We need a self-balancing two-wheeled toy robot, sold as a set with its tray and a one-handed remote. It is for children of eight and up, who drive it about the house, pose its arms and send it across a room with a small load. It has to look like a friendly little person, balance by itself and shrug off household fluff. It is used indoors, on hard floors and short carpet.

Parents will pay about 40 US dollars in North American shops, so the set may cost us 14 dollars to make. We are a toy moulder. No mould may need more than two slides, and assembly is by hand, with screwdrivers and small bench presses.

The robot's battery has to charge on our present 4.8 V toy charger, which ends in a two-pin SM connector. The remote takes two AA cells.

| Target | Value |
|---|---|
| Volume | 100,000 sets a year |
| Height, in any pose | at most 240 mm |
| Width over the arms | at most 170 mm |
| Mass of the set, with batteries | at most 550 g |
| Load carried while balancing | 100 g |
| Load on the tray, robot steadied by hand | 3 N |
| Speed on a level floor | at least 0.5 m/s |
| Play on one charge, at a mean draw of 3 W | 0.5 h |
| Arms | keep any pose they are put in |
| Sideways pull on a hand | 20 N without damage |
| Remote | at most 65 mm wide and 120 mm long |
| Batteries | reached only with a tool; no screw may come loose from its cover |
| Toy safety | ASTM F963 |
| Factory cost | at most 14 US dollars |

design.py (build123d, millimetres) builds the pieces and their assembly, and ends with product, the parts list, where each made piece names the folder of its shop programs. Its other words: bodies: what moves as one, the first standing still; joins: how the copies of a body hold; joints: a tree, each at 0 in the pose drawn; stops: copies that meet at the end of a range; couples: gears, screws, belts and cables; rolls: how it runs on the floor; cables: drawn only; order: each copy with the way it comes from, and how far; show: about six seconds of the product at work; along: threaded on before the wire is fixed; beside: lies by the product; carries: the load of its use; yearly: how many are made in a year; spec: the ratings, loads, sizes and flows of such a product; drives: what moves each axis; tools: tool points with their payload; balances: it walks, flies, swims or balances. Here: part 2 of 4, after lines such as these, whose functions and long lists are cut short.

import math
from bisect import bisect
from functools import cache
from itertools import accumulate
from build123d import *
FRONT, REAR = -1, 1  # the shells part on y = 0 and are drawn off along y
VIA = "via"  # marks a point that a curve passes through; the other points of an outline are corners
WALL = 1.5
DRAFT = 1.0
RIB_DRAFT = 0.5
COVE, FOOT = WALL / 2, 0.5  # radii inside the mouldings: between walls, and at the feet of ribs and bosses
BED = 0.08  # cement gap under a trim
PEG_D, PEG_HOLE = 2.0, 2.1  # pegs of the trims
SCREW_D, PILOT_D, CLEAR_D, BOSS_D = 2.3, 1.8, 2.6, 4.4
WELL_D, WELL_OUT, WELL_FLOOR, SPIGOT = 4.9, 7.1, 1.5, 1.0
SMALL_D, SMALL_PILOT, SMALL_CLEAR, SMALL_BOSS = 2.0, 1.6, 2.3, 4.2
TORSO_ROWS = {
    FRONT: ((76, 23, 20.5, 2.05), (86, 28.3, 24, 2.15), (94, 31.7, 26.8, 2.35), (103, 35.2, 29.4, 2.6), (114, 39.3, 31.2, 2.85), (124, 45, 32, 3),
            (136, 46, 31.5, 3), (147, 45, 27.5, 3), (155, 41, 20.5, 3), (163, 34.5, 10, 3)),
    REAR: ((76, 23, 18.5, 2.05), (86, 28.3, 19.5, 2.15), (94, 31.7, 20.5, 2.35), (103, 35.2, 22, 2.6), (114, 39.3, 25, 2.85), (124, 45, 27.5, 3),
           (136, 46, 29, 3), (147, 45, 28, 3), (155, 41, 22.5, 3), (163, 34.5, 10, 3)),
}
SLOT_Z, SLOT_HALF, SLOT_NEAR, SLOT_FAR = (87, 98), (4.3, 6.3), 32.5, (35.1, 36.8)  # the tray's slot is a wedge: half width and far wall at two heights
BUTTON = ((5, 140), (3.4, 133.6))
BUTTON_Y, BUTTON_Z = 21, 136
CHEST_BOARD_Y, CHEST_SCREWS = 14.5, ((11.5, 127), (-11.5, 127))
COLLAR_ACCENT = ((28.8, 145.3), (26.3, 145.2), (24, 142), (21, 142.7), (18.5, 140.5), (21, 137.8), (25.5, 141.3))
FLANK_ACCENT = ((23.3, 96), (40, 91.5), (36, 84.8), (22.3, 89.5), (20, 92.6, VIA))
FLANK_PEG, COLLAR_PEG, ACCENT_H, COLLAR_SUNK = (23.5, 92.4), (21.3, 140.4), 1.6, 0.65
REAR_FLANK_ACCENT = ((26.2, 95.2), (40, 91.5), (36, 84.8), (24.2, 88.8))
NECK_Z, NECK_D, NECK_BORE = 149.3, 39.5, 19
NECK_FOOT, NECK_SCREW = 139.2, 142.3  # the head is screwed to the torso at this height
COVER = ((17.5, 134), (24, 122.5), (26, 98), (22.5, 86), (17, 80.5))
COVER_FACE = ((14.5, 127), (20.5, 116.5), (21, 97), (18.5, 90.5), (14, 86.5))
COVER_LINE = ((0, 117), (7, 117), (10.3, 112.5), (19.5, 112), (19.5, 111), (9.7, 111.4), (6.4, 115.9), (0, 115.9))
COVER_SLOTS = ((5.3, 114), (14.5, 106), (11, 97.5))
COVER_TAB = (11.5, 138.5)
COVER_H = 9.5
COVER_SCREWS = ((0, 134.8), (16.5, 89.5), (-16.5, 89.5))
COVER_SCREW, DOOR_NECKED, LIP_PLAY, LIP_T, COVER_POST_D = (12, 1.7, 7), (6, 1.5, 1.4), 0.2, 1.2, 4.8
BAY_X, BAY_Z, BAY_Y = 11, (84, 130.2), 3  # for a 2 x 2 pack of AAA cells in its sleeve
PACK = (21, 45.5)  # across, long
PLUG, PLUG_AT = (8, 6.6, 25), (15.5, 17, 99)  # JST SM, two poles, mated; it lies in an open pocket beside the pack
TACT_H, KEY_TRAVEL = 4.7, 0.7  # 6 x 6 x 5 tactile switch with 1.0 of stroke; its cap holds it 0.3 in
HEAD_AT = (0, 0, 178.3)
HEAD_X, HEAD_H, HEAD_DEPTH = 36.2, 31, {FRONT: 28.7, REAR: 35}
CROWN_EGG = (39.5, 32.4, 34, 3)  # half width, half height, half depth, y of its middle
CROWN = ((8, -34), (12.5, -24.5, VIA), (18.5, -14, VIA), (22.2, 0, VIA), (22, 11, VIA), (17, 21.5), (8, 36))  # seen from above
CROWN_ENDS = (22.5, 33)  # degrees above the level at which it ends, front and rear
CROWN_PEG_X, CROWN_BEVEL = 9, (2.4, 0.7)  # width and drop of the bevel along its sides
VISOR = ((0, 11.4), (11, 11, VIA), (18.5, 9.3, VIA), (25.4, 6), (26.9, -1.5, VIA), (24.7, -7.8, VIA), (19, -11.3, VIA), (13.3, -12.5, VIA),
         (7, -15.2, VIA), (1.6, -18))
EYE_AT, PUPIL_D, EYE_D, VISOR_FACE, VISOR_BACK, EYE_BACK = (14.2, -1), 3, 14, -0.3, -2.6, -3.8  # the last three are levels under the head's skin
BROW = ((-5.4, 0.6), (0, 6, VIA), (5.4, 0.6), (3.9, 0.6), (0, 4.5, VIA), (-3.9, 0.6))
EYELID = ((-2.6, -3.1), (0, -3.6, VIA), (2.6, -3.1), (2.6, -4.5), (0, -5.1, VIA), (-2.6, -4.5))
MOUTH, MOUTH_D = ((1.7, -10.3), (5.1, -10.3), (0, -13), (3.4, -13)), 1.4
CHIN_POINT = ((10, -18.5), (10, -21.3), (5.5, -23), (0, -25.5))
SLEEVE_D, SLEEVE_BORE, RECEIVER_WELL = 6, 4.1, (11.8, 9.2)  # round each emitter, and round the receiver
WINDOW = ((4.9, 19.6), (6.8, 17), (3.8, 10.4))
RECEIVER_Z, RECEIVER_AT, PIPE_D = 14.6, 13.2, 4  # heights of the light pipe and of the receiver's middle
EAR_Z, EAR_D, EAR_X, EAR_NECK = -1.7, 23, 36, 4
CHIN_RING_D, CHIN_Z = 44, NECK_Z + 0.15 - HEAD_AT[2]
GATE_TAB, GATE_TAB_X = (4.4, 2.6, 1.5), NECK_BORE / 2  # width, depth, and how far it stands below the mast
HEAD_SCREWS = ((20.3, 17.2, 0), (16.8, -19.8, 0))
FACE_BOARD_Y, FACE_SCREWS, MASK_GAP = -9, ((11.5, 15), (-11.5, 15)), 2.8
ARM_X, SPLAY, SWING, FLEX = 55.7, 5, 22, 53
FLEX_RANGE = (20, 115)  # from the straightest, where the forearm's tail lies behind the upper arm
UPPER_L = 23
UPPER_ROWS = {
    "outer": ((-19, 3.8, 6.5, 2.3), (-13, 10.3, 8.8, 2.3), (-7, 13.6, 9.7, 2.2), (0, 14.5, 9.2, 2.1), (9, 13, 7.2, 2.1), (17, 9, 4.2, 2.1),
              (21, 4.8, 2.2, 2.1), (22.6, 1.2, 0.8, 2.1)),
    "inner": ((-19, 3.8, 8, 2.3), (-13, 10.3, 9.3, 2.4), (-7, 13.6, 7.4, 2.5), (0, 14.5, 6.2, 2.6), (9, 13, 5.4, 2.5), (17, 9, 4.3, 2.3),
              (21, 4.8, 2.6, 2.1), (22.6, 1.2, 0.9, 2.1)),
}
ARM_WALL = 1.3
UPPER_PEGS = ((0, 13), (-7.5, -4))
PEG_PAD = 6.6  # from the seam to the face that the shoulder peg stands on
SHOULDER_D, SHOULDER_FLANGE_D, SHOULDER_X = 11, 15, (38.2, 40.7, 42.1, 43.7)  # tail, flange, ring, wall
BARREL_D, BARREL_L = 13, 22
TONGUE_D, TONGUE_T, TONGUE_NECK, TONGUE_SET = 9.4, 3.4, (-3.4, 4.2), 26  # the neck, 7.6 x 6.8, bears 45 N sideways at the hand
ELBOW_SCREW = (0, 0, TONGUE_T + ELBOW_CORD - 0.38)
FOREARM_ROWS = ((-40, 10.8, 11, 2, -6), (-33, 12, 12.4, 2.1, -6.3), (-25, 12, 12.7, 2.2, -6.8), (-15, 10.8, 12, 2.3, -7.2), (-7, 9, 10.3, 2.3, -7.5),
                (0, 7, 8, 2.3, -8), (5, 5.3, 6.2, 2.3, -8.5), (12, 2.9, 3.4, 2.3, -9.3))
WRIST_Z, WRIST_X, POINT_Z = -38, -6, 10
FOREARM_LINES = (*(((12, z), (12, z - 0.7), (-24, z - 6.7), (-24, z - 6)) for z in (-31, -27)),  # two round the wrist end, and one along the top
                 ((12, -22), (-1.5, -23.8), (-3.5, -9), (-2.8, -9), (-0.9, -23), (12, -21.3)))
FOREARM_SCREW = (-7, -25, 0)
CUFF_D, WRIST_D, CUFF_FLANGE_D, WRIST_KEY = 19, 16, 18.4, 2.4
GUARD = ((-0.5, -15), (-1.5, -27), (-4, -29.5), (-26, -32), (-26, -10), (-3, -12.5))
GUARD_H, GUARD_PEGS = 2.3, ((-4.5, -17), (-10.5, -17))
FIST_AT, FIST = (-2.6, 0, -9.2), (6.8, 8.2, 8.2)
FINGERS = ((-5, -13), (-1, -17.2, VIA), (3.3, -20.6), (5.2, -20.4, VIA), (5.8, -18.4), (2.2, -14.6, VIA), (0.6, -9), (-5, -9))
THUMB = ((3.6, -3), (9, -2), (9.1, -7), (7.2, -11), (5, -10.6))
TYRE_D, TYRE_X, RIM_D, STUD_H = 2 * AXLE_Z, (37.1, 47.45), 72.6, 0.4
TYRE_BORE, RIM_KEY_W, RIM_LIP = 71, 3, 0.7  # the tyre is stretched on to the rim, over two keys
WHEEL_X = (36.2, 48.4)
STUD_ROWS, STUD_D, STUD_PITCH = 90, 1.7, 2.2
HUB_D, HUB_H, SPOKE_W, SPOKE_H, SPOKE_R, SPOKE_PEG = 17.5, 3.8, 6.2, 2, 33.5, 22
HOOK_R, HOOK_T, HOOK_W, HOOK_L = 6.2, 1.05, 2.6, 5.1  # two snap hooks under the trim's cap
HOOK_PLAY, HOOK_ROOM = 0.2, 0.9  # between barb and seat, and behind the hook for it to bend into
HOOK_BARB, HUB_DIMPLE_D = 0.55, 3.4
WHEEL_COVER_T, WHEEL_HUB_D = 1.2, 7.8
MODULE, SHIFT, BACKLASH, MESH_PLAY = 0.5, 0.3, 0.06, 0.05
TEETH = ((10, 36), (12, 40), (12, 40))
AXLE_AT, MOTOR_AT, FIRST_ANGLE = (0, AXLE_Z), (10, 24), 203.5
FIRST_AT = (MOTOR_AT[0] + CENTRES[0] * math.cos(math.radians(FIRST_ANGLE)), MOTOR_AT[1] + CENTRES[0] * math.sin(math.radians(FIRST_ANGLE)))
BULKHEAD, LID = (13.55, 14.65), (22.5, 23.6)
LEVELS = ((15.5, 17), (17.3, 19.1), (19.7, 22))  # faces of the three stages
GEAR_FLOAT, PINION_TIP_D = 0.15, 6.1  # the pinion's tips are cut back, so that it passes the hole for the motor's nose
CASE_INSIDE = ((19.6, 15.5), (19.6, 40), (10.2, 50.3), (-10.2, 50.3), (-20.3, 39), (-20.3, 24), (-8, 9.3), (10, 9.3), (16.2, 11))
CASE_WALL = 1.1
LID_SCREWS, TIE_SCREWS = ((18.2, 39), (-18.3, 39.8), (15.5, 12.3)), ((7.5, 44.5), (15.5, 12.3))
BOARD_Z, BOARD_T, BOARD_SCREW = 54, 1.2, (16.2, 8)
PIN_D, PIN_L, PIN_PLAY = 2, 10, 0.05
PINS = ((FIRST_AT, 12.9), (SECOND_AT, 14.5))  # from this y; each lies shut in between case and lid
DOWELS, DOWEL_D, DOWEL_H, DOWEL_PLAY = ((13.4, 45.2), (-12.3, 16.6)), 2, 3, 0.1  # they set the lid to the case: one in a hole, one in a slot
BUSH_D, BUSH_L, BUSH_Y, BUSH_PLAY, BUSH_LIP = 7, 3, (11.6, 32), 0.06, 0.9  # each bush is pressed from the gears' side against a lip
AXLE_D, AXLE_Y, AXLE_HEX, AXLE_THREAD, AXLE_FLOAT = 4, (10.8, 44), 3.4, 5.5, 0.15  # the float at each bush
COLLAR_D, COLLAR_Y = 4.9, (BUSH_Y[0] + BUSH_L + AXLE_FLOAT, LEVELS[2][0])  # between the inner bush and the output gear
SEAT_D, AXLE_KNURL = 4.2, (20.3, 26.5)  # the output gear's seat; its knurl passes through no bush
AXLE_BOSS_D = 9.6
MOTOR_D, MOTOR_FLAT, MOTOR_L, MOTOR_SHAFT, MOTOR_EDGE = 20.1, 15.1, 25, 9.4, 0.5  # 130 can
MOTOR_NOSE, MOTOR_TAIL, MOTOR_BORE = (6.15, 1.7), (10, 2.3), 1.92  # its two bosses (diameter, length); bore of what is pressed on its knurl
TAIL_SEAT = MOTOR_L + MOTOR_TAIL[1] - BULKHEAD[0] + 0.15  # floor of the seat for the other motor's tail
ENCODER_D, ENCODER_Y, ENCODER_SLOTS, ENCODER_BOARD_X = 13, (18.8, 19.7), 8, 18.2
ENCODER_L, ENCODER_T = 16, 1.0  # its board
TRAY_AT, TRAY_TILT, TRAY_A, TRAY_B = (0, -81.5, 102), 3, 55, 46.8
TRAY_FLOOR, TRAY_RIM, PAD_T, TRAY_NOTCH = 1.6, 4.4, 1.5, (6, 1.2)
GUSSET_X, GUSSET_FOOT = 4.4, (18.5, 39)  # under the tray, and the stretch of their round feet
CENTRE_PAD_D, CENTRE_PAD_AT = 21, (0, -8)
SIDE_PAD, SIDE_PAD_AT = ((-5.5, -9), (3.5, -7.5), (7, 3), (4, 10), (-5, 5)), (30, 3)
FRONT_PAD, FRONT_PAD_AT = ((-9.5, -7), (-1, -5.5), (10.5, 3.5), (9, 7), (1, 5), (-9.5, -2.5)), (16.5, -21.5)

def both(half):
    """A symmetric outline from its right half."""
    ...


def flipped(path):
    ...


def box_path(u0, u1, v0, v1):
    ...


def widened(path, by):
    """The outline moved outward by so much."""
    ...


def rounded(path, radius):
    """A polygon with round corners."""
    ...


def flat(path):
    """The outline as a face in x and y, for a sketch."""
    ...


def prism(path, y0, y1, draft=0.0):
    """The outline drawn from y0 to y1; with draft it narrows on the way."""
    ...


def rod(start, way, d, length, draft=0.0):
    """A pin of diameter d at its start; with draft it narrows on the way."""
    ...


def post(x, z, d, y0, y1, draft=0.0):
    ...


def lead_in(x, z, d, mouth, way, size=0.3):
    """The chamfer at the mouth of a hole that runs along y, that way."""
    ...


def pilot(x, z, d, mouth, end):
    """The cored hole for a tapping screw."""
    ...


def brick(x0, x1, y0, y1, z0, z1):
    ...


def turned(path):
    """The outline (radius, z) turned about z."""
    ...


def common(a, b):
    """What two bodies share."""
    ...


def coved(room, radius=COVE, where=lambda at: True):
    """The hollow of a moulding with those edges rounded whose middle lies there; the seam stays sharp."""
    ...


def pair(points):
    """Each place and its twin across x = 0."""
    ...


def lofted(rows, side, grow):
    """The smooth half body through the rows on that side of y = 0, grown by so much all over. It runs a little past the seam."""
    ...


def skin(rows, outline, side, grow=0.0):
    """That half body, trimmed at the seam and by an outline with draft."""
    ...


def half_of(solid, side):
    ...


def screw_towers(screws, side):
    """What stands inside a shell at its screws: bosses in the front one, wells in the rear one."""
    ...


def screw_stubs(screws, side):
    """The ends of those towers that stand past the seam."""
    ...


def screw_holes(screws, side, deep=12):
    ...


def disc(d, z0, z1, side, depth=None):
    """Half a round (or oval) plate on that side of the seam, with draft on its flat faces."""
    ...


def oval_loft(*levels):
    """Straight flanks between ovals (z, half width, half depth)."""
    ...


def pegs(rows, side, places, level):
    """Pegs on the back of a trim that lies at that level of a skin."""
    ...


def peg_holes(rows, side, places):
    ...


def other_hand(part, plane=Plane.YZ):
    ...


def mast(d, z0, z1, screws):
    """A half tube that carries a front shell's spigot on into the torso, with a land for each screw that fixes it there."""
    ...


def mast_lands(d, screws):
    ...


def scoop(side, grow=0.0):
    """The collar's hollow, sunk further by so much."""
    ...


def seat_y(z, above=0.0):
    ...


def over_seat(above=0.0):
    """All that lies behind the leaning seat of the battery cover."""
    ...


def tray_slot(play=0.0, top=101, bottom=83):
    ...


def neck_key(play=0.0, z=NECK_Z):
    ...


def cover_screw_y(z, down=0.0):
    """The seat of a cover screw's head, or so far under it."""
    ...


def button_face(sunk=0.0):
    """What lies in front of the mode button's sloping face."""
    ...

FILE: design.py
def make_mode_button():
    with BuildPart() as button:
        add(prism(both(BUTTON), -BUTTON_Y + 1.2, -35, RIB_DRAFT).cut(button_face()))
        add(brick(-6.2, 6.2, -BUTTON_Y + 1.2, -BUTTON_Y, BUTTON_Z - 1.6, BUTTON_Z + 1.4))  # stop ears
        for s in (1, -1):
            add(prism(((s * 1.2, 138.9), (s * 3.4, 138.9), (s * 2.4, 134.7), (s * 1.2, 134.7)), -18, -35, RIB_DRAFT).cut(button_face(1.8)),
                mode=Mode.SUBTRACT)
        add(post(0, BUTTON_Z, 2.2, -BUTTON_Y, -CHEST_BOARD_Y - TACT_H))
    return button.part


@cache
def make_collar_accent_left():
    with BuildPart() as trim:
        add(common(prism(COLLAR_ACCENT, -15, -34), scoop(FRONT, COLLAR_SUNK - BED)))
        add(post(*COLLAR_PEG, PEG_D, -30, -23.1))
        add(scoop(FRONT, COLLAR_SUNK - 1.2), mode=Mode.SUBTRACT)
    return trim.part


def make_collar_accent_right():
    return other_hand(make_collar_accent_left())


def flank_accent(side, path):
    with BuildPart() as trim:
        add(common(lofted(TORSO_ROWS[side], side, ACCENT_H), prism(path, side * BED, side * 45, RIB_DRAFT)))
        add(lofted(TORSO_ROWS[side], side, BED), mode=Mode.SUBTRACT)
        if side == FRONT:
            add(pegs(TORSO_ROWS[side], side, [FLANK_PEG], 0))
    return trim.part


@cache
def make_flank_accent_left():
    return flank_accent(FRONT, FLANK_ACCENT)


def make_flank_accent_right():
    return other_hand(make_flank_accent_left())


@cache
def make_back_accent_left():
    return flank_accent(REAR, REAR_FLANK_ACCENT)


def make_back_accent_right():
    return other_hand(make_back_accent_left())


def cover_body(wall=0.0):
    """The back pack: a skirt on the leaning seat, a ring of facets and a flat face."""
    levels = ((COVER, 0, 0.02 - 2 * wall), (COVER, -0.2, 3.5 - 0.4 * wall), (COVER_FACE, 0.55 * wall, COVER_H - wall))
    return Solid.make_loft([Wire.make_polygon([(x, seat_y(z, up), z) for x, z in widened(both(path), more - wall)])
                            for path, more, up in levels], ruled=True)


def make_battery_cover():
    tab, top = COVER_TAB
    with BuildPart() as cover:
        add(cover_body())
        add(common(prism(rounded(box_path(-tab, tab, COVER[0][1] - 1.2, top), 1), 20, 40), over_seat(0.02)).cut(over_seat(1.6)))
        posts = [post(x, z, WELL_OUT, 15, 45, -RIB_DRAFT) for x, z in COVER_SCREWS]
        # ribs that hold down the pack and its plug
        over = ((-4, BAY_Y + PACK[0]), (4, BAY_Y + PACK[0]), (PLUG_AT[0], PLUG_AT[1] + PLUG[1]))
        ribs = [prism(box_path(x - 0.55, x + 0.55, PLUG_AT[2] + 4, PLUG_AT[2] + 19), y + 0.4, 45, -RIB_DRAFT) for x, y in over]
        room = coved(cover_body(WALL), where=lambda at: at.Y > seat_y(at.Z, -WALL))
        rest = room.cut(*ribs)
        feet = [e for e in new_edges(room, *ribs, combined=rest) if (e @ 0.5).Y > seat_y((e @ 0.5).Z, COVER_H - 2 * WALL)]
        add(rest.solid().fillet(FOOT, feet).cut(*posts), mode=Mode.SUBTRACT)
        add([rib.cut(over_seat(1)) for rib in ribs])
        grooves = [prism(both(COVER_LINE), 25, 45), *(prism(rounded(box_path(-x, x, z - 1, z + 1), 0.9), 25, 45) for x, z in COVER_SLOTS)]
        add([common(groove, over_seat(COVER_H - 0.5)) for groove in grooves], mode=Mode.SUBTRACT)
        for x, z in COVER_SCREWS:  # each screw's thread backs into a hollow post, under the lip
            add([post(x, z, COVER_POST_D, cover_screw_y(z, COVER_SCREW[2]), cover_screw_y(z, LIP_T), -RIB_DRAFT),
                 post(x, z, WELL_OUT - 0.3, cover_screw_y(z, LIP_T), cover_screw_y(z))])
            add([post(x, z, WELL_D, cover_screw_y(z), 45, -RIB_DRAFT), post(x, z, COVER_SCREW[1] + LIP_PLAY, 15, 45),
                 post(x, z, CLEAR_D, cover_screw_y(z, LIP_T), 15, -RIB_DRAFT)], mode=Mode.SUBTRACT)
    return cover.part


# ---------------------------------------------------------------- tray
def tray_body():
    a, b = TRAY_A, TRAY_B
    dish = oval_loft((0, a, b), (1, a - 0.1, b - 0.1), (TRAY_RIM, a - 3.2, b - 3.2))
    under_rim = oval_loft((-0.5, a - 1.2, b - 1.2), (TRAY_RIM - 1.6, a - 4, b - 4)).cut(oval_loft((-1, a - 8.4, b - 8.4), (TRAY_RIM - 1, a - 4.3, b - 4.3)))
    well = oval_loft((TRAY_FLOOR, a - 8, b - 8), (TRAY_RIM + 0.5, a - 4, b - 4))
    return dish.cut(well.fillet(TRAY_FLOOR, well.edges().group_by(Axis.Z)[0]), under_rim.solid().fillet(COVE, under_rim.edges().group_by(Axis.Z)[-1]))


def rib_foot(half, r=FOOT):
    """The section of the round foot of a rib that hangs from z = 0."""
    inset = r * (1 - math.sqrt(0.5))
    return both(((half + r, r), (half + r, 0), (half + inset, -inset, VIA), (half, -r)))


TRAY_PLACE = Pos(*TRAY_AT) * Rot(TRAY_TILT, 0, 0)


def under_tray(y, up=0.0):
    return y, TRAY_AT[2] + (y - TRAY_AT[1]) * math.tan(math.radians(TRAY_TILT)) + up


def behind_tongue():
    """Above the belly block the tongue leans forward to the tray's rim, clear of the chest lamp."""
    knee, (y, z) = (-SLOT_NEAR - 0.05, SLOT_Z[1] + 1.5), under_tray(TRAY_AT[1] + TRAY_B + 0.1)
    top = (2 * y - knee[0], 2 * z - knee[1])
    return Solid.extrude(Face(Wire.make_polygon([(-80, *p) for p in (knee, top, (0, top[1]), (0, knee[1]))])), (160, 0, 0))


def make_tray():
    """A frosted dish with a rolled rim. Its tongue is a wedge that drops into the belly block, and two gussets sit on the block's top."""
    with BuildPart() as tray:
        add(TRAY_PLACE * tray_body())
        add(tray_slot(0.2, under_tray(-36, 1)[1], SLOT_Z[0] + 0.5).cut(behind_tongue()))
        gusset = (under_tray(-35.6, 0.8), (-35.6, 98.55), (-38.6, 97.5), under_tray(-66, 0.15), under_tray(-66, 0.8), under_tray(-42, 0.9))
        for x in (GUSSET_X, -GUSSET_X):
            add(Solid.make_loft([Wire.make_polygon([(x + w * (0.75 + (z - 98) / 60), y, z) for y, z in gusset]) for w in (1, -1)], ruled=True))
            add(TRAY_PLACE * Pos(x, 0, 0) * prism(rib_foot(0.8), *GUSSET_FOOT))
        add(TRAY_PLACE * oval_loft((0.05, 13, 5.5), (TRAY_RIM - 1.2, 13.2, 5.7)).moved(Pos(0, TRAY_B - 6.2,
                0)).cut(oval_loft((TRAY_FLOOR - 0.1, TRAY_A - 7.9, TRAY_B - 7.9), (TRAY_RIM + 0.5, TRAY_A - 3.8, TRAY_B - 3.8))))
        add(TRAY_PLACE * brick(-TRAY_NOTCH[0] / 2, TRAY_NOTCH[0] / 2, -TRAY_B - 1, TRAY_NOTCH[1] - TRAY_B, -1, TRAY_RIM), mode=Mode.SUBTRACT)
    return tray.part


def pad(face):
    with BuildPart() as piece:
        with BuildSketch():
            add(face)
        extrude(amount=PAD_T)
    return piece.part


def make_centre_pad():
    return pad(Face(Wire.make_circle(CENTRE_PAD_D / 2)))


def make_side_pad():
    return pad(flat(rounded(SIDE_PAD, 1.5)))


def make_front_pad():
    return pad(flat(rounded(FRONT_PAD, 1.2)))


# The pads are sticky on one side, so the right ones have dies of their own
def make_right_side_pad():
    return other_hand(make_side_pad())


def make_right_front_pad():
    return other_hand(make_front_pad())


# ---------------------------------------------------------------- head, about its own centre
def ellipsoid(a, b, c, y, turn):
    ball = Solid.make_sphere(1).rotate(Axis.Y, 90).rotate(Axis.X, turn)
    return ball.transform_geometry(Matrix([[a, 0, 0, 0], [0, b, 0, y], [0, 0, c, 0], [0, 0, 0, 1]]))


@cache
def egg(side, grow=0.0):
    """Half the head; its widest line lies just past the seam, for draft."""
    return half_of(ellipsoid(HEAD_X + grow, HEAD_DEPTH[side] + 1 + grow, HEAD_H + grow, -side, -90 * side), side)


def ear_boss(s, side, wall=0.0):
    cone = turned(((0, 27), (EAR_D / 2 + 3.6 - 1.2 * wall, 27), (EAR_D / 2 + 0.3 - wall, EAR_X + 0.5), (0, EAR_X + 0.5)))
    return common(Pos(0, 0, EAR_Z) * Rot(0, s * 90, 0) * cone, prism(box_path(-EAR_X + wall, EAR_X - wall, -30, 30), 0, side * 20, 0.6))


def chin_ring(side, wall=0.0):
    r = CHIN_RING_D / 2 - wall
    ring = oval_loft((CHIN_Z - 1, r - 2.8, r - 4.6), (CHIN_Z + 2, r, r - 1.8), (CHIN_Z + 9, r - 0.2, r - 2))
    return common(ring, prism(box_path(-30, 30, CHIN_Z + wall, CHIN_Z + 8 + wall), 0, side * 30, 0.6))


def skull(side, wall=0.0):
    """The egg, cut off above the chin."""
    return egg(side, -wall).cut(brick(-30, 30, -30, 30, -40, CHIN_Z + 0.6 + wall))


def head_room(side, wall):
    return skull(side, wall).fuse(chin_ring(side, wall), ear_boss(1, side, wall), ear_boss(-1, side, wall),
                                  disc(NECK_BORE - 2 * wall, CHIN_Z - 13, CHIN_Z + 5, side))


def head_notches(more=0.0):
    """Seats at the seam for the ear caps and for the crown's pegs."""
    return [rod((s * 32, 0, EAR_Z), (s, 0, 0), EAR_NECK + 0.1 + more, 14)
            for s in (1, -1)] + [rod((s * CROWN_PEG_X, 0, 25), (0, 0, 1), 3.1 + more, 16) for s in (1, -1)]


def gate_tab():
    """A flat land under the mast for the gate: its scar stands free in the torso's hollow."""
    (wide, deep, proud), foot = GATE_TAB, NECK_FOOT - HEAD_AT[2]
    return prism(box_path(GATE_TAB_X - wide / 2, GATE_TAB_X + wide / 2, foot - proud, foot + 1.5), 0, -deep, DRAFT)


def head_shell(side):
    with BuildPart() as shell:
        add(skull(side))
        if side == FRONT:
            line = ((25, 7.2), (34, 3.4), (34, 2.6), (25, 6.4))  # brow line
            add([prism(path, -3, -40).cut(egg(side, -0.4)) for path in (line, flipped(line))], mode=Mode.SUBTRACT)
        else:
            lines = [((-34, z + 4.6), (0, z, VIA), (34, z + 4.6), (34, z + 3.9), (0, z - 0.7, VIA), (-34, z + 3.9)) for z in (-9.6, -12.2)]  # nape band
            add([prism(path, 3, 45).cut(egg(side, -0.4)) for path in lines], mode=Mode.SUBTRACT)
        add([ear_boss(1, side), ear_boss(-1, side), chin_ring(side)])
        add([disc(NECK_BORE, CHIN_Z - 2.6, CHIN_Z + 1, side), disc(NECK_BORE + 4, CHIN_Z - 3.3, CHIN_Z - 1.75, side)])  # spigot and flange in the neck
        inside, holes = screw_towers(pair(HEAD_SCREWS), side), [*screw_holes(pair(HEAD_SCREWS), side, 12), *head_notches()]
        holes += [ear_flute(s, side, angle) for s in (1, -1) for angle in (-42, -14, 14, 42)]
        if side == FRONT:
            r, screw_z = CHIN_RING_D / 2, NECK_SCREW - HEAD_AT[2]
            add(common(oval_loft((CHIN_Z + 2, r + 0.9, r - 0.9), (CHIN_Z + 11, r + 0.7, r - 1.1)), prism(both(CHIN_POINT), -14, -24, DRAFT)))
            add([neck_key(z=CHIN_Z - 0.15), *mast(NECK_BORE, NECK_FOOT - HEAD_AT[2], CHIN_Z - 2.8, [screw_z])])
            inside += mast_lands(NECK_BORE, [screw_z])
            add(gate_tab())
            holes += [post(0, screw_z, CLEAR_D, -5, -12)]
            inside += [post(x, z, SMALL_BOSS, FACE_BOARD_Y - 4, -40, -RIB_DRAFT) for x, z in FACE_SCREWS]
            holes += [prism(both(VISOR), -8, -40, -RIB_DRAFT), post(0, RECEIVER_Z, PIPE_D + 0.1, -15, -40),
                      *(pilot(x, z, SMALL_PILOT, FACE_BOARD_Y - 3.5, FACE_BOARD_Y - 11.5) for x, z in FACE_SCREWS)]
        add(head_room(side, WALL).cut(*inside), mode=Mode.SUBTRACT)
        if side == FRONT:
            add(screw_stubs(pair(HEAD_SCREWS), side))
        add(holes, mode=Mode.SUBTRACT)
    return shell.part


def ear_flute(s, side, angle):
    """One of the fine grooves round the ear's boss."""
    at = lambda x, r: Vector(s * x, side * r * math.cos(math.radians(angle)), EAR_Z + r * math.sin(math.radians(angle)))
    start, end = at(EAR_X + 1, EAR_D / 2 + 0.25), at(33.3 + 0.7 * side, EAR_D / 2 + 1.5 - 0.3 * side)
    return rod(start, end - start, 0.9, (end - start).length - (0.3 if side == FRONT else 0))  # it ends on the boss, short of the skull


def make_head_front():
    return head_shell(FRONT)


def make_head_rear():
    return head_shell(REAR)


def eye_marks(play=0.0):
    """Brow and lid of both eyes, as cutters along y."""
    return [Pos(x, 0, z) * prism(widened(path, -play), -15, -40) for x, z in pair([EYE_AT]) for path in (BROW, EYELID)]


def make_visor():
    """An opaque pane, put in from behind. The eye lens shows through its brows and lids, and the emitters look through the pupils."""
    flange = common(prism(widened(both(VISOR), 1.2), -5, -40, DRAFT / 2), brick(-40, 40, 0, -40, -30, 10))
    with BuildPart() as visor:
        add(common(egg(FRONT, VISOR_FACE), prism(widened(both(VISOR), -0.05), -8, -40, RIB_DRAFT)))
        add(common(egg(FRONT, -WALL - BED), flange))
        add(egg(FRONT, VISOR_BACK), mode=Mode.SUBTRACT)
        add(Compound([post(x, z, MOUTH_D, -15, -40) for x, z in pair(MOUTH)]).cut(egg(FRONT, VISOR_FACE - 0.6)), mode=Mode.SUBTRACT)
        add([*eye_marks(), *(post(x, z, PUPIL_D, -15, -40) for x, z in pair([EYE_AT]))], mode=Mode.SUBTRACT)
    return visor.part


def make_eye_lens():
    """Blue and frosted: two rings and a bridge behind the visor, with ribs that fill its brows and lids."""
    x, z = EYE_AT
    carrier = brick(-x, x, -15, -40, z - 1.5, z + 1.5).fuse(*(post(*at, EYE_D, -15, -40) for at in pair([EYE_AT])))
    with BuildPart() as lens:
        add(common(egg(FRONT, VISOR_BACK - BED), carrier))
        add([common(egg(FRONT, VISOR_FACE - 0.1), mark) for mark in eye_marks(0.1)])
        add([egg(FRONT, EYE_BACK), *(post(*at, SLEEVE_D + 0.3, -15, -40) for at in pair([EYE_AT]))], mode=Mode.SUBTRACT)
    return lens.part


@cache
def crown_egg(grow=0.0):
    a, c, b, y = CROWN_EGG
    return ellipsoid(a + grow, b + grow, c + grow, y, 0)


def crown_wedge():
    """What lies above the crown's two end faces."""
    front, rear = (math.tan(math.radians(a)) for a in CROWN_ENDS)
    return Solid.extrude(Face(Wire.make_polygon([(-60, 0, 0), (-60, -70, 70 * front), (-60, -70, 70), (-60, 70, 70), (-60, 70, 70 * rear)])),
                         (120, 0, 0))


def crown_bevel():
    """A cutter along the crown's left edge."""
    (a, c, b, middle), (wide, drop) = CROWN_EGG, CROWN_BEVEL
    top = lambda x, y: c * math.sqrt(max(1 - (x / a) ** 2 - ((y - middle) / b) ** 2, 0))
    edge = Edge.make_spline([p[:2] for p in CROWN[:-1]])
    sections = []
    for x, y, _ in (*(edge @ (k / 11) for k in range(1, 12)), Vector(*CROWN[-2]) * 0.35 + Vector(*CROWN[-1]) * 0.65):
        low, high = Vector(x, y, top(x, y) - drop), Vector(x - wide, y, top(x - wide, y))
        low, high = low + (low - high) * 0.4, high + (high - low) * 0.4
        sections.append(Wire.make_polygon([low, high, (low.X, y, high.Z + 2)]))
    return Solid.make_loft(sections)


def make_crown():
    with BuildPart() as crown:
        add(prism(tuple((x, -y, *via) for x, y, *via in widened(both(CROWN), 0.3)), 5, 40, DRAFT).rotate(Axis.X, 90))
        add(crown_wedge(), mode=Mode.INTERSECT)
        add(crown_egg(), mode=Mode.INTERSECT)
        add([crown_bevel(), crown_bevel().mirror(Plane.YZ)], mode=Mode.SUBTRACT)
        add([egg(FRONT, BED), egg(REAR, 2 * BED)], mode=Mode.SUBTRACT)
        add(brick(-2.6, 2.6, -24.2, -40, 0, 40), mode=Mode.SUBTRACT)  # for the window's light pipe
        add([rod((s * CROWN_PEG_X, 0, 27), (0, 0, 1), 3, 3.8) for s in (1, -1)])
    return crown.part


def window_y(z):
    return -31 + (z - 10) * 0.42


def make_forehead_window():
    """A blue jewel on the crown, with a light pipe through the shell to the infrared receiver."""
    with BuildPart() as window:
        add(Solid.make_loft([Wire.make_polygon([(x, window_y(z) + back, z) for x, z in widened(both(WINDOW), by)])
                             for by, back in ((0.05, 7), (0, 0.9), (-0.9, 0))], ruled=True))
        add([crown_egg(BED), egg(FRONT, 0.3)], mode=Mode.SUBTRACT)
        add(common(post(0, RECEIVER_Z, PIPE_D, -32, -22.3),
                   Solid.extrude(Face(Wire.make_polygon([(x, window_y(z) + 0.8, z) for x, z in box_path(-5, 5, 10, 20)])), (0, 12, 0))))
    return window.part


def make_ear_cap():
    r = EAR_D / 2
    with BuildPart() as cap:
        with BuildSketch(Plane.XZ):
            add(flat(((0, 2.5), (r / 2, 2.35, VIA), (r - 0.8, 1.8), (r - 0.2, 1.5, VIA), (r, 0.9), (r, 0.35), (EAR_NECK / 2, 0.05),
                      (EAR_NECK / 2, -1.6), (4, -1.68), (4, -2.8), (0, -3))))
        revolve(axis=Axis.Z)
    return cap.part

def make_eye_mask():
    """Light wells for the eyes. Each emitter is sleeved from the board to the visor, and the receiver from the board to the shell."""
    y, eyes, (well, bore) = FACE_BOARD_Y, pair([EYE_AT]), RECEIVER_WELL
    back, face = y - MASK_GAP, y - MASK_GAP - 1.2
    up_to = lambda level, tube: common(egg(FRONT, level - 0.1), tube)
    receiver = post(0, RECEIVER_AT, well, back, -35, DRAFT)
    with BuildPart() as mask:
        add(prism(rounded(both(((14.5, 19.4), (15, 9), (22, 6), (22, -8.5))), 2), back, face, 2))
        add([post(x, z, SMALL_BOSS + 0.4, y, back - 0.2, -DRAFT) for x, z in FACE_SCREWS])
        add([up_to(EYE_BACK, post(x, z, EYE_D, back, -35, DRAFT)) for x, z in eyes])
        add([up_to(VISOR_BACK, receiver), up_to(-WALL, receiver).cut(brick(-9, 9, 0, -40, 0, VISOR[0][1] + 0.3)), post(0, RECEIVER_AT, well, back, y - 0.05)])
        add([*(post(x, z, EYE_D - 2.7, back, -35, -RIB_DRAFT) for x, z in eyes), post(0, RECEIVER_AT, bore, back, -35, -RIB_DRAFT),
             post(0, RECEIVER_AT, bore, back, y)], mode=Mode.SUBTRACT)
        for x, z in eyes:
            add([up_to(VISOR_BACK, post(x, z, SLEEVE_D, back, -35, DRAFT)), post(x, z, SLEEVE_D, back, y - 0.05),
                 brick(x - 6.3, x + 6.3, back, face, z - 0.7, z + 0.7)])
            add([post(x, z, SLEEVE_BORE, y, back), post(x, z, 3.3, back, -35, -RIB_DRAFT)], mode=Mode.SUBTRACT)
        add([post(x, z, SMALL_CLEAR, y + 1, y - 5) for x, z in FACE_SCREWS], mode=Mode.SUBTRACT)
    return mask.part


# ---------------------------------------------------------------- arms: the right one; the left is its mirror image
INNER, OUTER = REAR, FRONT


def upper_rows(side):
    return UPPER_ROWS["inner" if side == INNER else "outer"]


def upper_body(side, wall=0.0):
    body = half_of(lofted(upper_rows(side), side, -wall), side)
    return body.cut(post(0, -UPPER_L, BARREL_D + 0.5 + 2 * wall, -side, side * 15, -RIB_DRAFT))


def neck_path(flex=0.0, across=TONGUE_NECK, along=(0, 9.5)):
    """The tongue's neck about the elbow's axis, as the forearm sees it at that bend."""
    a = math.radians(flex - TONGUE_SET)
    return tuple((u * math.cos(a) + v * math.sin(a), v * math.cos(a) - u * math.sin(a)) for u, v in box_path(*across, *along))


def upper_half(side):
    with BuildPart() as half:
        add(upper_body(side))
        if side == OUTER:
            add(prism(((-20, 6.3), (0, 8.3, VIA), (20, 6.3), (20, 5.8), (0, 7.8, VIA), (-20, 5.8)), -1,
                      -15).cut(lofted(upper_rows(side), side, -0.35)), mode=Mode.SUBTRACT)  # pauldron line
            inside = [post(x, z, 3.2, 0, -15, -RIB_DRAFT) for x, z in UPPER_PEGS]
        else:
            add(post(0, 0, SHOULDER_D + 0.4, 3, PEG_PAD, DRAFT))
            inside = [*(post(x, z, 4, 0, 15, -RIB_DRAFT) for x, z in UPPER_PEGS), post(0, 0, BOSS_D + 0.2, 0, 15, -RIB_DRAFT),
                      post(0, 0, SHOULDER_D, PEG_PAD - 2.3, 15)]
        # the neck runs on until all its width has met the shell, and two webs lead its load further
        add([post(0, -UPPER_L, TONGUE_D, 0, side * TONGUE_T, RIB_DRAFT), Pos(0, 0, -UPPER_L) * prism(neck_path(along=(0, 11)), 0, side * TONGUE_T, RIB_DRAFT)])
        inside += [Pos(0, 0, -UPPER_L) * prism(neck_path(0, (u - ARM_WALL, u), (4, 15)), 0, side * 15, -RIB_DRAFT) for u in (TONGUE_NECK[1], ARM_WALL / 2)]
        add(upper_body(side, ARM_WALL).cut(*inside), mode=Mode.SUBTRACT)
        add(post(0, -UPPER_L, BOSS_D + 0.25, -5, 5), mode=Mode.SUBTRACT)
        if side == OUTER:
            add([post(x, z, PEG_D, -0.5, 2) for x, z in UPPER_PEGS])
        else:
            add([post(0, 0, SHOULDER_D + 0.3, PEG_PAD, 15, -DRAFT), brick(-1.5, 1.5, PEG_PAD - 1.1, 15, -4.7, 4.7), post(0, 0, PILOT_D, -1, 15),
                 *(post(x, z, PEG_HOLE, -1, 2.4) for x, z in UPPER_PEGS)], mode=Mode.SUBTRACT)
    return half.part


@cache
def make_upper_arm_outer_right():
    return upper_half(OUTER)


@cache
def make_upper_arm_inner_right():
    return upper_half(INNER)


def make_upper_arm_outer_left():
    return other_hand(make_upper_arm_outer_right(), Plane.XZ)


def make_upper_arm_inner_left():
    return other_hand(make_upper_arm_inner_right(), Plane.XZ)


def arm_on_peg(s):
    """The limb's frame, seen from the shoulder's: s is 1 for the left arm."""
    return Pos(0, s * ARM_X, 0) * Rot(s * SPLAY, 0, 0)


def make_shoulder_peg():
    """Drawn on the right shoulder's axis, y. Two tenons and one screw fix it to the arm; its flange presses the friction ring. It turns all round."""
    tail, flange, ring, _ = SHOULDER_X
    arm = arm_on_peg(-1)
    tenon = ((PEG_PAD + 0.2, 2.2), (PEG_PAD - 1, 2.45), (PEG_PAD - 1, 4.3), (PEG_PAD + 0.2, 4.55))
    with BuildPart() as peg:
        add([post(0, 0, SHOULDER_D, -flange, -tail), post(0, 0, SHOULDER_FLANGE_D, -flange, -ring), post(0, 0, SHOULDER_D, -ring, -52, RIB_DRAFT)])
        add(arm * brick(-9, 9, PEG_PAD, -5, -9, 9), mode=Mode.SUBTRACT)
        add([arm * Solid.extrude(Face(Wire.make_polygon([(-1.45, y, s * z) for y, z in tenon])), (2.9, 0, 0)) for s in (1, -1)])
        add(post(0, 0, SHOULDER_D - 2.8, -tail + 1, -52, DRAFT).cut(arm * brick(-9, 9, PEG_PAD + WELL_FLOOR, -5, -9, 9)), mode=Mode.SUBTRACT)
        add(post(0, -0.6, CLEAR_D, -40, -55), mode=Mode.SUBTRACT)
    return peg.part


def forearm_skin(side, grow=0.0):
    return skin(FOREARM_ROWS, box_path(-30, 15, WRIST_Z, POINT_Z), side, grow)


def barrel(side, wall=0.0):
    r, end = BARREL_D / 2 - wall, BARREL_L / 2 - wall
    edge = 1.8 - wall
    path = ((0, 0), (r, 0), (r - 0.1, end - edge), (r - 0.1 - 0.3 * edge, end - 0.3 * edge, VIA), (r - 0.1 - edge, end), (0, end))
    return Rot(-90 * side, 0, 0) * Rot(0, 0, 90 * side) * turned(path)


def elbow_slot(side, more=0.0, draft=0.0):
    """The tongue's way through the barrel; its two ends are the elbow's stops."""
    low, high = neck_path(FLEX_RANGE[0]), neck_path(FLEX_RANGE[1])
    return prism(widened((low[0], (low[0][0], high[1][1]), high[1], high[2], (8, 8), low[3]), more), -side, side * (TONGUE_T + 0.15 + more), draft)


def wrist_key(play=0.0):
    """It keeps the hand from turning."""
    return brick(WRIST_D / 2 - 0.7, WRIST_D / 2 + 1 + play, -(WRIST_KEY + play) / 2, (WRIST_KEY + play) / 2, -0.5 - 60 * play, 1.6)


def wrist_notch(more=0.0):
    return rod((WRIST_X, 0, WRIST_Z + 1.6), (0, 0, -1), WRIST_D + 0.1 + more, 10).fuse(wrist_key(0.1 + more).moved(Pos(WRIST_X, 0, WRIST_Z)))


def forearm_room(side, wall):
    return forearm_skin(side, -wall).fuse(barrel(side, wall))


def forearm_half(side):
    screws = [ELBOW_SCREW, FOREARM_SCREW]
    with BuildPart() as half:
        add(forearm_skin(side))
        add(Compound([prism(path, -side, side * 20) for path in FOREARM_LINES]).cut(lofted(FOREARM_ROWS, side, -0.35)), mode=Mode.SUBTRACT)
        add(barrel(side))
        inside = screw_towers(screws, side) + ([post(0, 0, WELL_OUT, -TONGUE_T - 0.03, -15, -RIB_DRAFT)] if side == OUTER else [])
        add([forearm_room(side, ARM_WALL).cut(*inside), elbow_slot(side).cut(post(0, 0, WELL_OUT + 1, -9, 9))], mode=Mode.SUBTRACT)
        holes = [*screw_holes([ELBOW_SCREW], side, 12.5), *screw_holes([FOREARM_SCREW], side, 9), wrist_notch(),
                 *peg_holes(FOREARM_ROWS, side, GUARD_PEGS)]
        if side == OUTER:
            add(screw_stubs(screws, side))
            holes += [post(0, 0, 6.4, -BARREL_L / 2 + 0.4, -15).cut(post(0, 0, 4.2, 0, -20))]  # blind ring
        add(holes, mode=Mode.SUBTRACT)
    return half.part


@cache
def make_forearm_outer_right():
    return forearm_half(OUTER)


@cache
def make_forearm_inner_right():
    return forearm_half(INNER)


def make_forearm_outer_left():
    return other_hand(make_forearm_outer_right(), Plane.XZ)


def make_forearm_inner_left():
    return other_hand(make_forearm_inner_right(), Plane.XZ)


@cache
def make_guard_left():
    """Half of the ribbed guard under a forearm: the one on the +y side."""
    with BuildPart() as guard:
        add(common(lofted(FOREARM_ROWS, REAR, GUARD_H), prism(GUARD, BED / 2, 20, DRAFT)))
        add(lofted(FOREARM_ROWS, REAR, BED), mode=Mode.SUBTRACT)
        ribs = [prism(((-3.5, z), (-26, z + lean), (-26, z + lean - 1.3), (-3.5, z - 1.3)), -1, 20) for z, lean in ((-17.5, 1), (-23.3, -1))]
        add(Compound(ribs).cut(lofted(FOREARM_ROWS, REAR, GUARD_H - 0.8)), mode=Mode.SUBTRACT)
        add(pegs(FOREARM_ROWS, REAR, GUARD_PEGS, 0))
    return guard.part


def make_guard_right():
    return other_hand(make_guard_left(), Plane.XZ)


def hand_core(more=0.0):
    cup = turned(((0, 20), (7 + more, 20), (6.7 + more, -1.8 - more), (5.8 + more, -3.1 - more), (0, -3.1 - more)))
    return cup.fuse(rod((-1.4, 0, -2), (0, 0, -1), 8.4 + 2 * more, 10.4 + more, 5), rod((-2.8, 0, -3), (0, 0, -1), 5.6 + 2 * more, 10 + more, 2))


def make_hand():
    """About the middle of the wrist: cuff, fist, a blade of fingers and a thumb."""
    r = CUFF_D / 2
    with BuildPart() as hand:
        with BuildSketch(Plane.XZ):
            add(flat(((0, 3), (CUFF_FLANGE_D / 2, 2.6), (CUFF_FLANGE_D / 2, 1.52), (WRIST_D / 2, 1.48), (WRIST_D / 2, -0.02), (r, -0.06), (r, -2),
                      (r - 0.8, -3.7, VIA), (r - 2.8, -4.6), (0, -5))))
        revolve(axis=Axis.Z)
        add(Pos(*FIST_AT) * ellipsoid(*FIST, 0, 90))
        add([prism(path, 0, side * half, 2) for path, half in ((FINGERS, 6.2), (THUMB, 1.9)) for side in (FRONT, REAR)])
        add(wrist_key())
        add(hand_core(), mode=Mode.SUBTRACT)
    return hand.part


# ---------------------------------------------------------------- wheels, about their axis z

def rim_keys(play=0.0, inward=0.5):
    half = RIM_KEY_W / 2 + play
    return [brick(s * (RIM_D / 2 - inward), s * (RIM_D / 2 + RIM_LIP - 0.1 + play), -half, half, TYRE_X[0] - 0.2, TYRE_X[1] + 0.2) for s in (1, -1)]


def make_wheel_disc():
    back, face = WHEEL_X
    rim, lip, hub, end = RIM_D / 2, RIM_D / 2 + RIM_LIP, WHEEL_HUB_D / 2, AXLE_Y[1]
    with BuildPart() as wheel:
        with BuildSketch(Plane.XZ):
            add(flat(((1.15, end), (1.15, end + 1.3), (2.3, end + 1.3), (2.35, face), (lip - 0.4, face), (lip, face - 0.4), (lip, TYRE_X[1] + 0.05),
                      (rim, TYRE_X[1] + 0.05), (rim, TYRE_X[0] - 0.05), (lip, TYRE_X[0] - 0.05), (lip, back), (rim - 1, back),
                      (rim - 1.04, back + WHEEL_COVER_T), (rim - 1.5, back + WHEEL_COVER_T), (rim - 1.6, face - WALL), (hub + 0.2, face - WALL), (hub, back),
                      (0, back), (0, end))))
            fillet([v for v in vertices() if abs(v.Y - face + WALL) < 1e-3], COVE)
        revolve(axis=Axis.Z)
        add(rim_keys())
        with BuildSketch(Plane.XY.offset(face - 1)):  # ribs
            with PolarLocations(12, 3, start_angle=60):
                Rectangle(18, 1)
        extrude(amount=-3.4)
        add([Rot(0, 0, 120 * k - 30) * Pos(0, 0, face - WALL) * prism(rib_foot(0.5), 3, 21) for k in range(3)])
        with BuildSketch(Plane.XY.offset(face - 1)):  # seats for the trim's hooks
            Rectangle(5, 2 * (HOOK_R + 1.3))
            Rectangle(5, 6, mode=Mode.SUBTRACT)
        extrude(amount=1 + HOOK_PLAY - HOOK_L, taper=DRAFT)
        add([brick(-HOOK_W / 2 - 0.15, HOOK_W / 2 + 0.15, s * (HOOK_R - HOOK_T - HOOK_ROOM), s * (HOOK_R + 0.1), face + 1, face - HOOK_L - 1)
             for s in (1, -1)], mode=Mode.SUBTRACT)
        with BuildSketch(Plane.XY.offset(end)):
            RegularPolygon(AXLE_HEX / 2 + 0.01, 6, major_radius=False)
        extrude(amount=back - end - 1, taper=-RIB_DRAFT, mode=Mode.SUBTRACT)
        with BuildSketch(Plane.XY.offset(face)):
            with PolarLocations(SPOKE_PEG, 3):
                Circle(PEG_HOLE / 2)
        extrude(amount=-2, mode=Mode.SUBTRACT)
    return wheel.part


def make_wheel_cover():
    """Shuts the wheel's inner side; it is cemented on a step in the rim."""
    with BuildPart() as cover:
        with BuildSketch(Plane.XY.offset(WHEEL_X[0])):
            Circle(RIM_D / 2 - 1.12)
            Circle(WHEEL_HUB_D / 2 + 0.15, mode=Mode.SUBTRACT)
        extrude(amount=WHEEL_COVER_T)
    return cover.part


def make_tyre():
    r, middle = TYRE_D / 2 - STUD_H, sum(TYRE_X) / 2
    with BuildPart() as tyre:
        with BuildSketch(Plane.XZ):
            add(flat(((TYRE_BORE / 2, TYRE_X[0]), (RIM_D / 2 + 0.8, TYRE_X[0]), (RIM_D / 2 + 0.8, TYRE_X[0] - 0.6), (r, TYRE_X[0] - 0.5),
                      (r, TYRE_X[1] + 0.5), (RIM_D / 2 + 0.8, TYRE_X[1] + 0.6), (RIM_D / 2 + 0.8, TYRE_X[1]), (TYRE_BORE / 2, TYRE_X[1]))))
        revolve(axis=Axis.Z)
        add(rim_keys(0.03, 2), mode=Mode.SUBTRACT)
        stud = rod((r - 0.1, 0, middle), (1, 0, 0), STUD_D + 0.1, STUD_H + 0.1, 25)
        add([Rot(0, 0, (row + 0.5) * 360 / STUD_ROWS) * Pos(0, 0, (k - 2 + row % 2 / 2) * STUD_PITCH) * stud for row in range(STUD_ROWS)
             for k in range(5 - row % 2)])
    return tyre.part


def make_hub_trim():
    """Three spokes and a six-sided cap that hides the wheel's screw. Pegs set it, and two hooks hold it."""
    with BuildPart() as trim:
        with BuildSketch():
            RegularPolygon(HUB_D / 2, 6, rotation=30)
        extrude(amount=HUB_H - 0.8, taper=18)
        with BuildSketch(Plane.XY.offset(HUB_H - 0.8)):
            RegularPolygon(HUB_D / 2 - 3, 6, rotation=30)
        extrude(amount=0.8, taper=35)
        with BuildSketch(Plane.XY.offset(HUB_H)):
            Circle(HUB_DIMPLE_D / 2)
        extrude(amount=-0.4, taper=20, mode=Mode.SUBTRACT)
        with BuildSketch():
            with PolarLocations(SPOKE_R / 2 + 3, 3):
                RectangleRounded(SPOKE_R - 6, SPOKE_W, 2.4)
        extrude(amount=SPOKE_H, taper=28)
        with BuildSketch():
            Circle(5)
        extrude(amount=HUB_H - 1.6, taper=10, mode=Mode.SUBTRACT)
        with BuildSketch():
            with PolarLocations(SPOKE_PEG, 3):
                Circle(PEG_D / 2)
        extrude(amount=-2.5)
        inner, tip = HOOK_R - HOOK_T, -HOOK_L - 1.7
        hook = ((inner, 0.5), (HOOK_R, 0.5), (HOOK_R, -HOOK_L), (HOOK_R + HOOK_BARB, -HOOK_L), (HOOK_R + HOOK_BARB, -HOOK_L - 0.3), (HOOK_R - 0.05, tip),
                (inner + 0.05, tip))
        with BuildSketch(Plane.YZ):
            add([flat(hook), flat(flipped(hook))])
        extrude(amount=HOOK_W / 2, both=True)
    return trim.part


# ---------------------------------------------------------------- gear train
def gear_outline(teeth, shift):
    """Involute teeth of 20 degrees, the first one on +x."""
    pitch = MODULE * teeth / 2
    base, root = pitch * math.cos(math.radians(20)), pitch - MODULE * (1.25 - shift)
    tip = PINION_TIP_D / 2 if teeth == TEETH[0][0] else pitch + MODULE * (1 + shift)
    involute = lambda r: math.tan(a := math.acos(min(base / r, 1))) - a
    thick = MODULE * (math.pi / 2 + 2 * shift * math.tan(math.radians(20))) - BACKLASH / 2
    half = lambda r: thick / 2 / pitch + involute(pitch) - involute(r)
    start = max(base, root)
    flank = [*([(root,)] if root < base else []), (start,), (0.55 * start + 0.45 * tip, VIA), (tip,)]
    return tuple((r * math.cos(a), r * math.sin(a), *via) for k in range(teeth) for way, side in ((flank, -1), (flank[::-1], 1)) for r, *via in way
                 for a in [2 * math.pi * k / teeth + side * half(r)])


def gear(stages, bore, hub=None):
    """Stages are (teeth, shift, from, to) along z; the hub is (diameter, from, to)."""
    with BuildPart() as wheel:
        for teeth, shift, start, end in stages:
            with BuildSketch(Plane.XY.offset(start)):
                add(flat(gear_outline(teeth, shift)))
            extrude(amount=end - start)
        if hub:
            with BuildSketch(Plane.XY.offset(hub[1])):
                Circle(hub[0] / 2)
            extrude(amount=hub[2] - hub[1], taper=RIB_DRAFT)
        Hole(bore / 2, 50)
    return wheel.part


def make_motor_pinion():
    """Pressed on to a feeler gauge while the motor lies on the bench; its outer face is the encoder disc's stop."""
    with BuildPart() as pinion:
        add(gear([(TEETH[0][0], SHIFT, LEVELS[0][0], ENCODER_Y[0])], MOTOR_BORE))
        add(rod((0, 0, LEVELS[0][0] - 0.1), (0, 0, 1), MOTOR_BORE + 0.8, 0.5, 45), mode=Mode.SUBTRACT)
    return pinion.part


def make_first_gear():
    return gear([(TEETH[0][1], -SHIFT, *LEVELS[0]), (TEETH[1][0], SHIFT, LEVELS[0][1], LEVELS[1][1] + 0.1)], PIN_D + 0.1)


def make_second_gear():
    return gear([(TEETH[1][1], -SHIFT, *LEVELS[1]), (TEETH[2][0], SHIFT, LEVELS[1][1], LID[0] - GEAR_FLOAT)], PIN_D + 0.1)


def make_output_gear():
    """Pressed over the axle's knurl against its collar; the hub's end bears on the outer bush."""
    with BuildPart() as wheel:
        add(gear([(TEETH[2][1], -SHIFT, *LEVELS[2])], SEAT_D - 0.06, (6.6, LEVELS[2][1], BUSH_Y[1] - AXLE_FLOAT)))
        add(rod((0, 0, AXLE_KNURL[1] + 0.5), (0, 0, 1), SEAT_D + 0.08, 10, -RIB_DRAFT), mode=Mode.SUBTRACT)
        add(rod((0, 0, LEVELS[2][0] - 0.1), (0, 0, 1), SEAT_D + 0.42, 0.8, 20), mode=Mode.SUBTRACT)
    return wheel.part


def make_encoder_disc():
    with BuildPart() as wheel:
        with BuildSketch(Plane.XY.offset(ENCODER_Y[0])):
            Circle(ENCODER_D / 2)
            with PolarLocations(ENCODER_D / 2 - 0.9, ENCODER_SLOTS):
                Rectangle(3, 2, mode=Mode.SUBTRACT)
        extrude(amount=ENCODER_Y[1] - ENCODER_Y[0])
        with BuildSketch(Plane.XY.offset(ENCODER_Y[1])):
            Circle(2.9)
        extrude(amount=2.3, taper=DRAFT)
        Hole(MOTOR_BORE / 2, 50)
        # room for the pinion's gate mark, and a lead-in
        add([rod((0, 0, ENCODER_Y[0]), (0, 0, 1), 4.1, 0.5), rod((0, 0, ENCODER_Y[0] + 0.4), (0, 0, 1), MOTOR_BORE + 0.8, 0.5, 45)], mode=Mode.SUBTRACT)
    return wheel.part


def axle_profile():
    """(radius, y) from the inner end to the hexagon: journal, collar, the output gear's seat, journal."""
    r, end = AXLE_D / 2, AXLE_KNURL[1] + 0.5
    return ((0, AXLE_Y[0]), (r - 0.4, AXLE_Y[0]), (r, AXLE_Y[0] + 0.5), (r, COLLAR_Y[0]), *((COLLAR_D / 2, y) for y in COLLAR_Y),
            (SEAT_D / 2, COLLAR_Y[1]), (SEAT_D / 2, end - 0.4), (r, end), (r, WHEEL_X[0]))


def make_axle():
    """Its collar bears on the inner bush and stops the output gear; a hexagon and a tapped hole take the wheel."""
    with BuildPart() as axle:
        with BuildSketch(Plane.XZ):
            Polygon(*axle_profile(), (0, WHEEL_X[0]), align=None)
        revolve(axis=Axis.Z)
        with BuildSketch(Plane.XY.offset(WHEEL_X[0])):
            RegularPolygon(AXLE_HEX / 2, 6, major_radius=False)
        extrude(amount=AXLE_Y[1] - WHEEL_X[0])
        add([rod((0, 0, AXLE_Y[1]), (0, 0, -1), 2, AXLE_THREAD), rod((0, 0, AXLE_Y[1]), (0, 0, -1), 1.6, 7)], mode=Mode.SUBTRACT)
    return axle.part


def make_axle_bush():
    inner, outer = (AXLE_D + BUSH_PLAY) / 2, BUSH_D / 2 + 0.03
    with BuildPart() as bush:
        with BuildSketch(Plane.XZ):
            Polygon((inner, 0), (outer, 0), (outer, BUSH_L), (inner, BUSH_L), align=None)
        revolve(axis=Axis.Z)
    return bush.part


def can_path(more=0.0):
    """The 130 can's outline, flats upright."""
    r, flat_x = MOTOR_D / 2 + more, MOTOR_FLAT / 2 + more
    z = math.sqrt(r * r - flat_x * flat_x)
    return ((flat_x, -z), (flat_x, z), (0, r, VIA), (-flat_x, z), (-flat_x, -z), (0, -r, VIA))


def board_pilots(more=0.0):
    return [rod((s * BOARD_SCREW[1], BOARD_SCREW[0], BOARD_Z + 1), (0, 0, -1), SMALL_PILOT + 0.06 + more, 6.4 + more, RIB_DRAFT) for s in (1, -1)]


def bush_seat(mouth, way):
    """A bush's seat from its mouth, that way: a lead-in, the bore, and the axle's way through the lip."""
    return [post(*AXLE_AT, BUSH_D + 0.3, mouth - way * 0.1, mouth + way * 0.5, 20), post(*AXLE_AT, BUSH_D, mouth - way * 0.1, mouth + way * BUSH_L),
            post(*AXLE_AT, AXLE_D + 1, mouth, mouth + way * (BUSH_L + 2))]


def encoder_window():
    """The encoder board goes in from the side through this gap in the wall, so that its fork passes over the disc's rim."""
    return box_path(ENCODER_BOARD_X, 23, MOTOR_AT[1] - ENCODER_L / 2 - 0.1, MOTOR_AT[1] + ENCODER_L / 2 + 0.1)


def make_gear_case():
    """One of two like halves: a tray for one gear train, with seats for both motors on its back and two posts that reach the other half."""
    (back, floor), top = BULKHEAD, LID[0]
    outside = widened(CASE_INSIDE, CASE_WALL)
    tie, beds = TIE_SCREWS[1], [level[0] - GEAR_FLOAT for level in LEVELS[:2]]
    with BuildPart() as case:
        add(prism(rounded(widened(outside, 0.08), 2.5), back, top, RIB_DRAFT))
        add(prism(rounded(((-tie[0] - 3, tie[1] - 0.2), (-tie[0] + 0.2, tie[1] - 3), (-7, 9.6), (-18.5, 22)), 1.8), back, floor))
        add(coved(prism(rounded(widened(CASE_INSIDE, -0.07), 1.4), floor, top + 1, -RIB_DRAFT), CASE_WALL / 2, lambda at: at.Y < floor + 0.01),
            mode=Mode.SUBTRACT)
        add([post(x, z, SMALL_BOSS, top, floor - 0.5, -RIB_DRAFT) for x, z in LID_SCREWS])
        for x, z in DOWELS:
            add([post(x, z, 3.1, top, floor - 0.5, -RIB_DRAFT), post(x, z, DOWEL_D, top, top + DOWEL_H - 0.8),
                 post(x, z, DOWEL_D, top + DOWEL_H - 0.8, top + DOWEL_H, 30)])
        add([post(*at, SMALL_BOSS, floor - 0.5, bed, DRAFT) for (at, _), bed in zip(PINS, beds)])
        add(post(-MOTOR_AT[0], MOTOR_AT[1], MOTOR_TAIL[0] + 2.2, floor - 0.5, floor + 0.5, DRAFT))  # over the seat of the other motor's tail
        # stops for the encoder board, blocks for the main board
        add([prism(box_path(ENCODER_BOARD_X - 1.1, 20, MOTOR_AT[1] + s * 7, MOTOR_AT[1] + s * 9.3), floor - 0.5, top, RIB_DRAFT) for s in (1, -1)])
        add([prism(box_path(s * BOARD_SCREW[1] - 2.2, s * BOARD_SCREW[1] + 2.2, 47.4, BOARD_Z + 0.03), back, 18.6, RIB_DRAFT) for s in (1, -1)])
        # on the back: bush boss, cradle of its own motor, ring for the other motor's tail, posts
        add([post(*AXLE_AT, AXLE_BOSS_D, back + 0.5, BUSH_Y[0] - BUSH_LIP, DRAFT),
             Pos(MOTOR_AT[0], 0, MOTOR_AT[1]) * prism(can_path(1.25), back + 0.5, back - 2.8, DRAFT),
             post(-MOTOR_AT[0], MOTOR_AT[1], 12.5, back + 0.5, back - 1.8, DRAFT), post(*TIE_SCREWS[0], SMALL_BOSS - 0.2, -back, back + 0.5, -RIB_DRAFT)])
        fillet(case.edges(Select.NEW), FOOT)
        add(post(*FIRST_AT, SMALL_BOSS - 0.4, back + 0.5, PINS[0][1] - 1, DRAFT))
        add(post(*tie, SMALL_BOSS - 0.2, -back, back + 0.5, -RIB_DRAFT))
        seats = [Pos(MOTOR_AT[0], 0, MOTOR_AT[1]) * prism(can_path(0.1), back, back - 5), post(-MOTOR_AT[0], MOTOR_AT[1], MOTOR_TAIL[0] + 0.2, TAIL_SEAT, back - 5)]
        holes = [coved(seat, FOOT, lambda at: at.Y > back - 0.01) for seat in seats]
        holes += [post(*MOTOR_AT, MOTOR_NOSE[0] + 0.1, 10, 16), *bush_seat(BUSH_Y[0] + BUSH_L, -1)]
        holes += [hole for (at, y), bed in zip(PINS, beds) for hole in (post(*at, PIN_D + PIN_PLAY, y - 0.1, 20), lead_in(*at, PIN_D, bed, -1))]
        holes += [pilot(x, z, SMALL_PILOT, top + 1, top - 6.5) for x, z in LID_SCREWS] + [hole for x, z in TIE_SCREWS
                for hole in (pilot(x, z, SMALL_PILOT, -back - 1, -back + 9), post(-x, z, SMALL_CLEAR, back - 1, floor + 1))]
        holes += [prism(encoder_window(), floor, top + 1, -RIB_DRAFT), *board_pilots()]
        add(holes, mode=Mode.SUBTRACT)
    return case.part
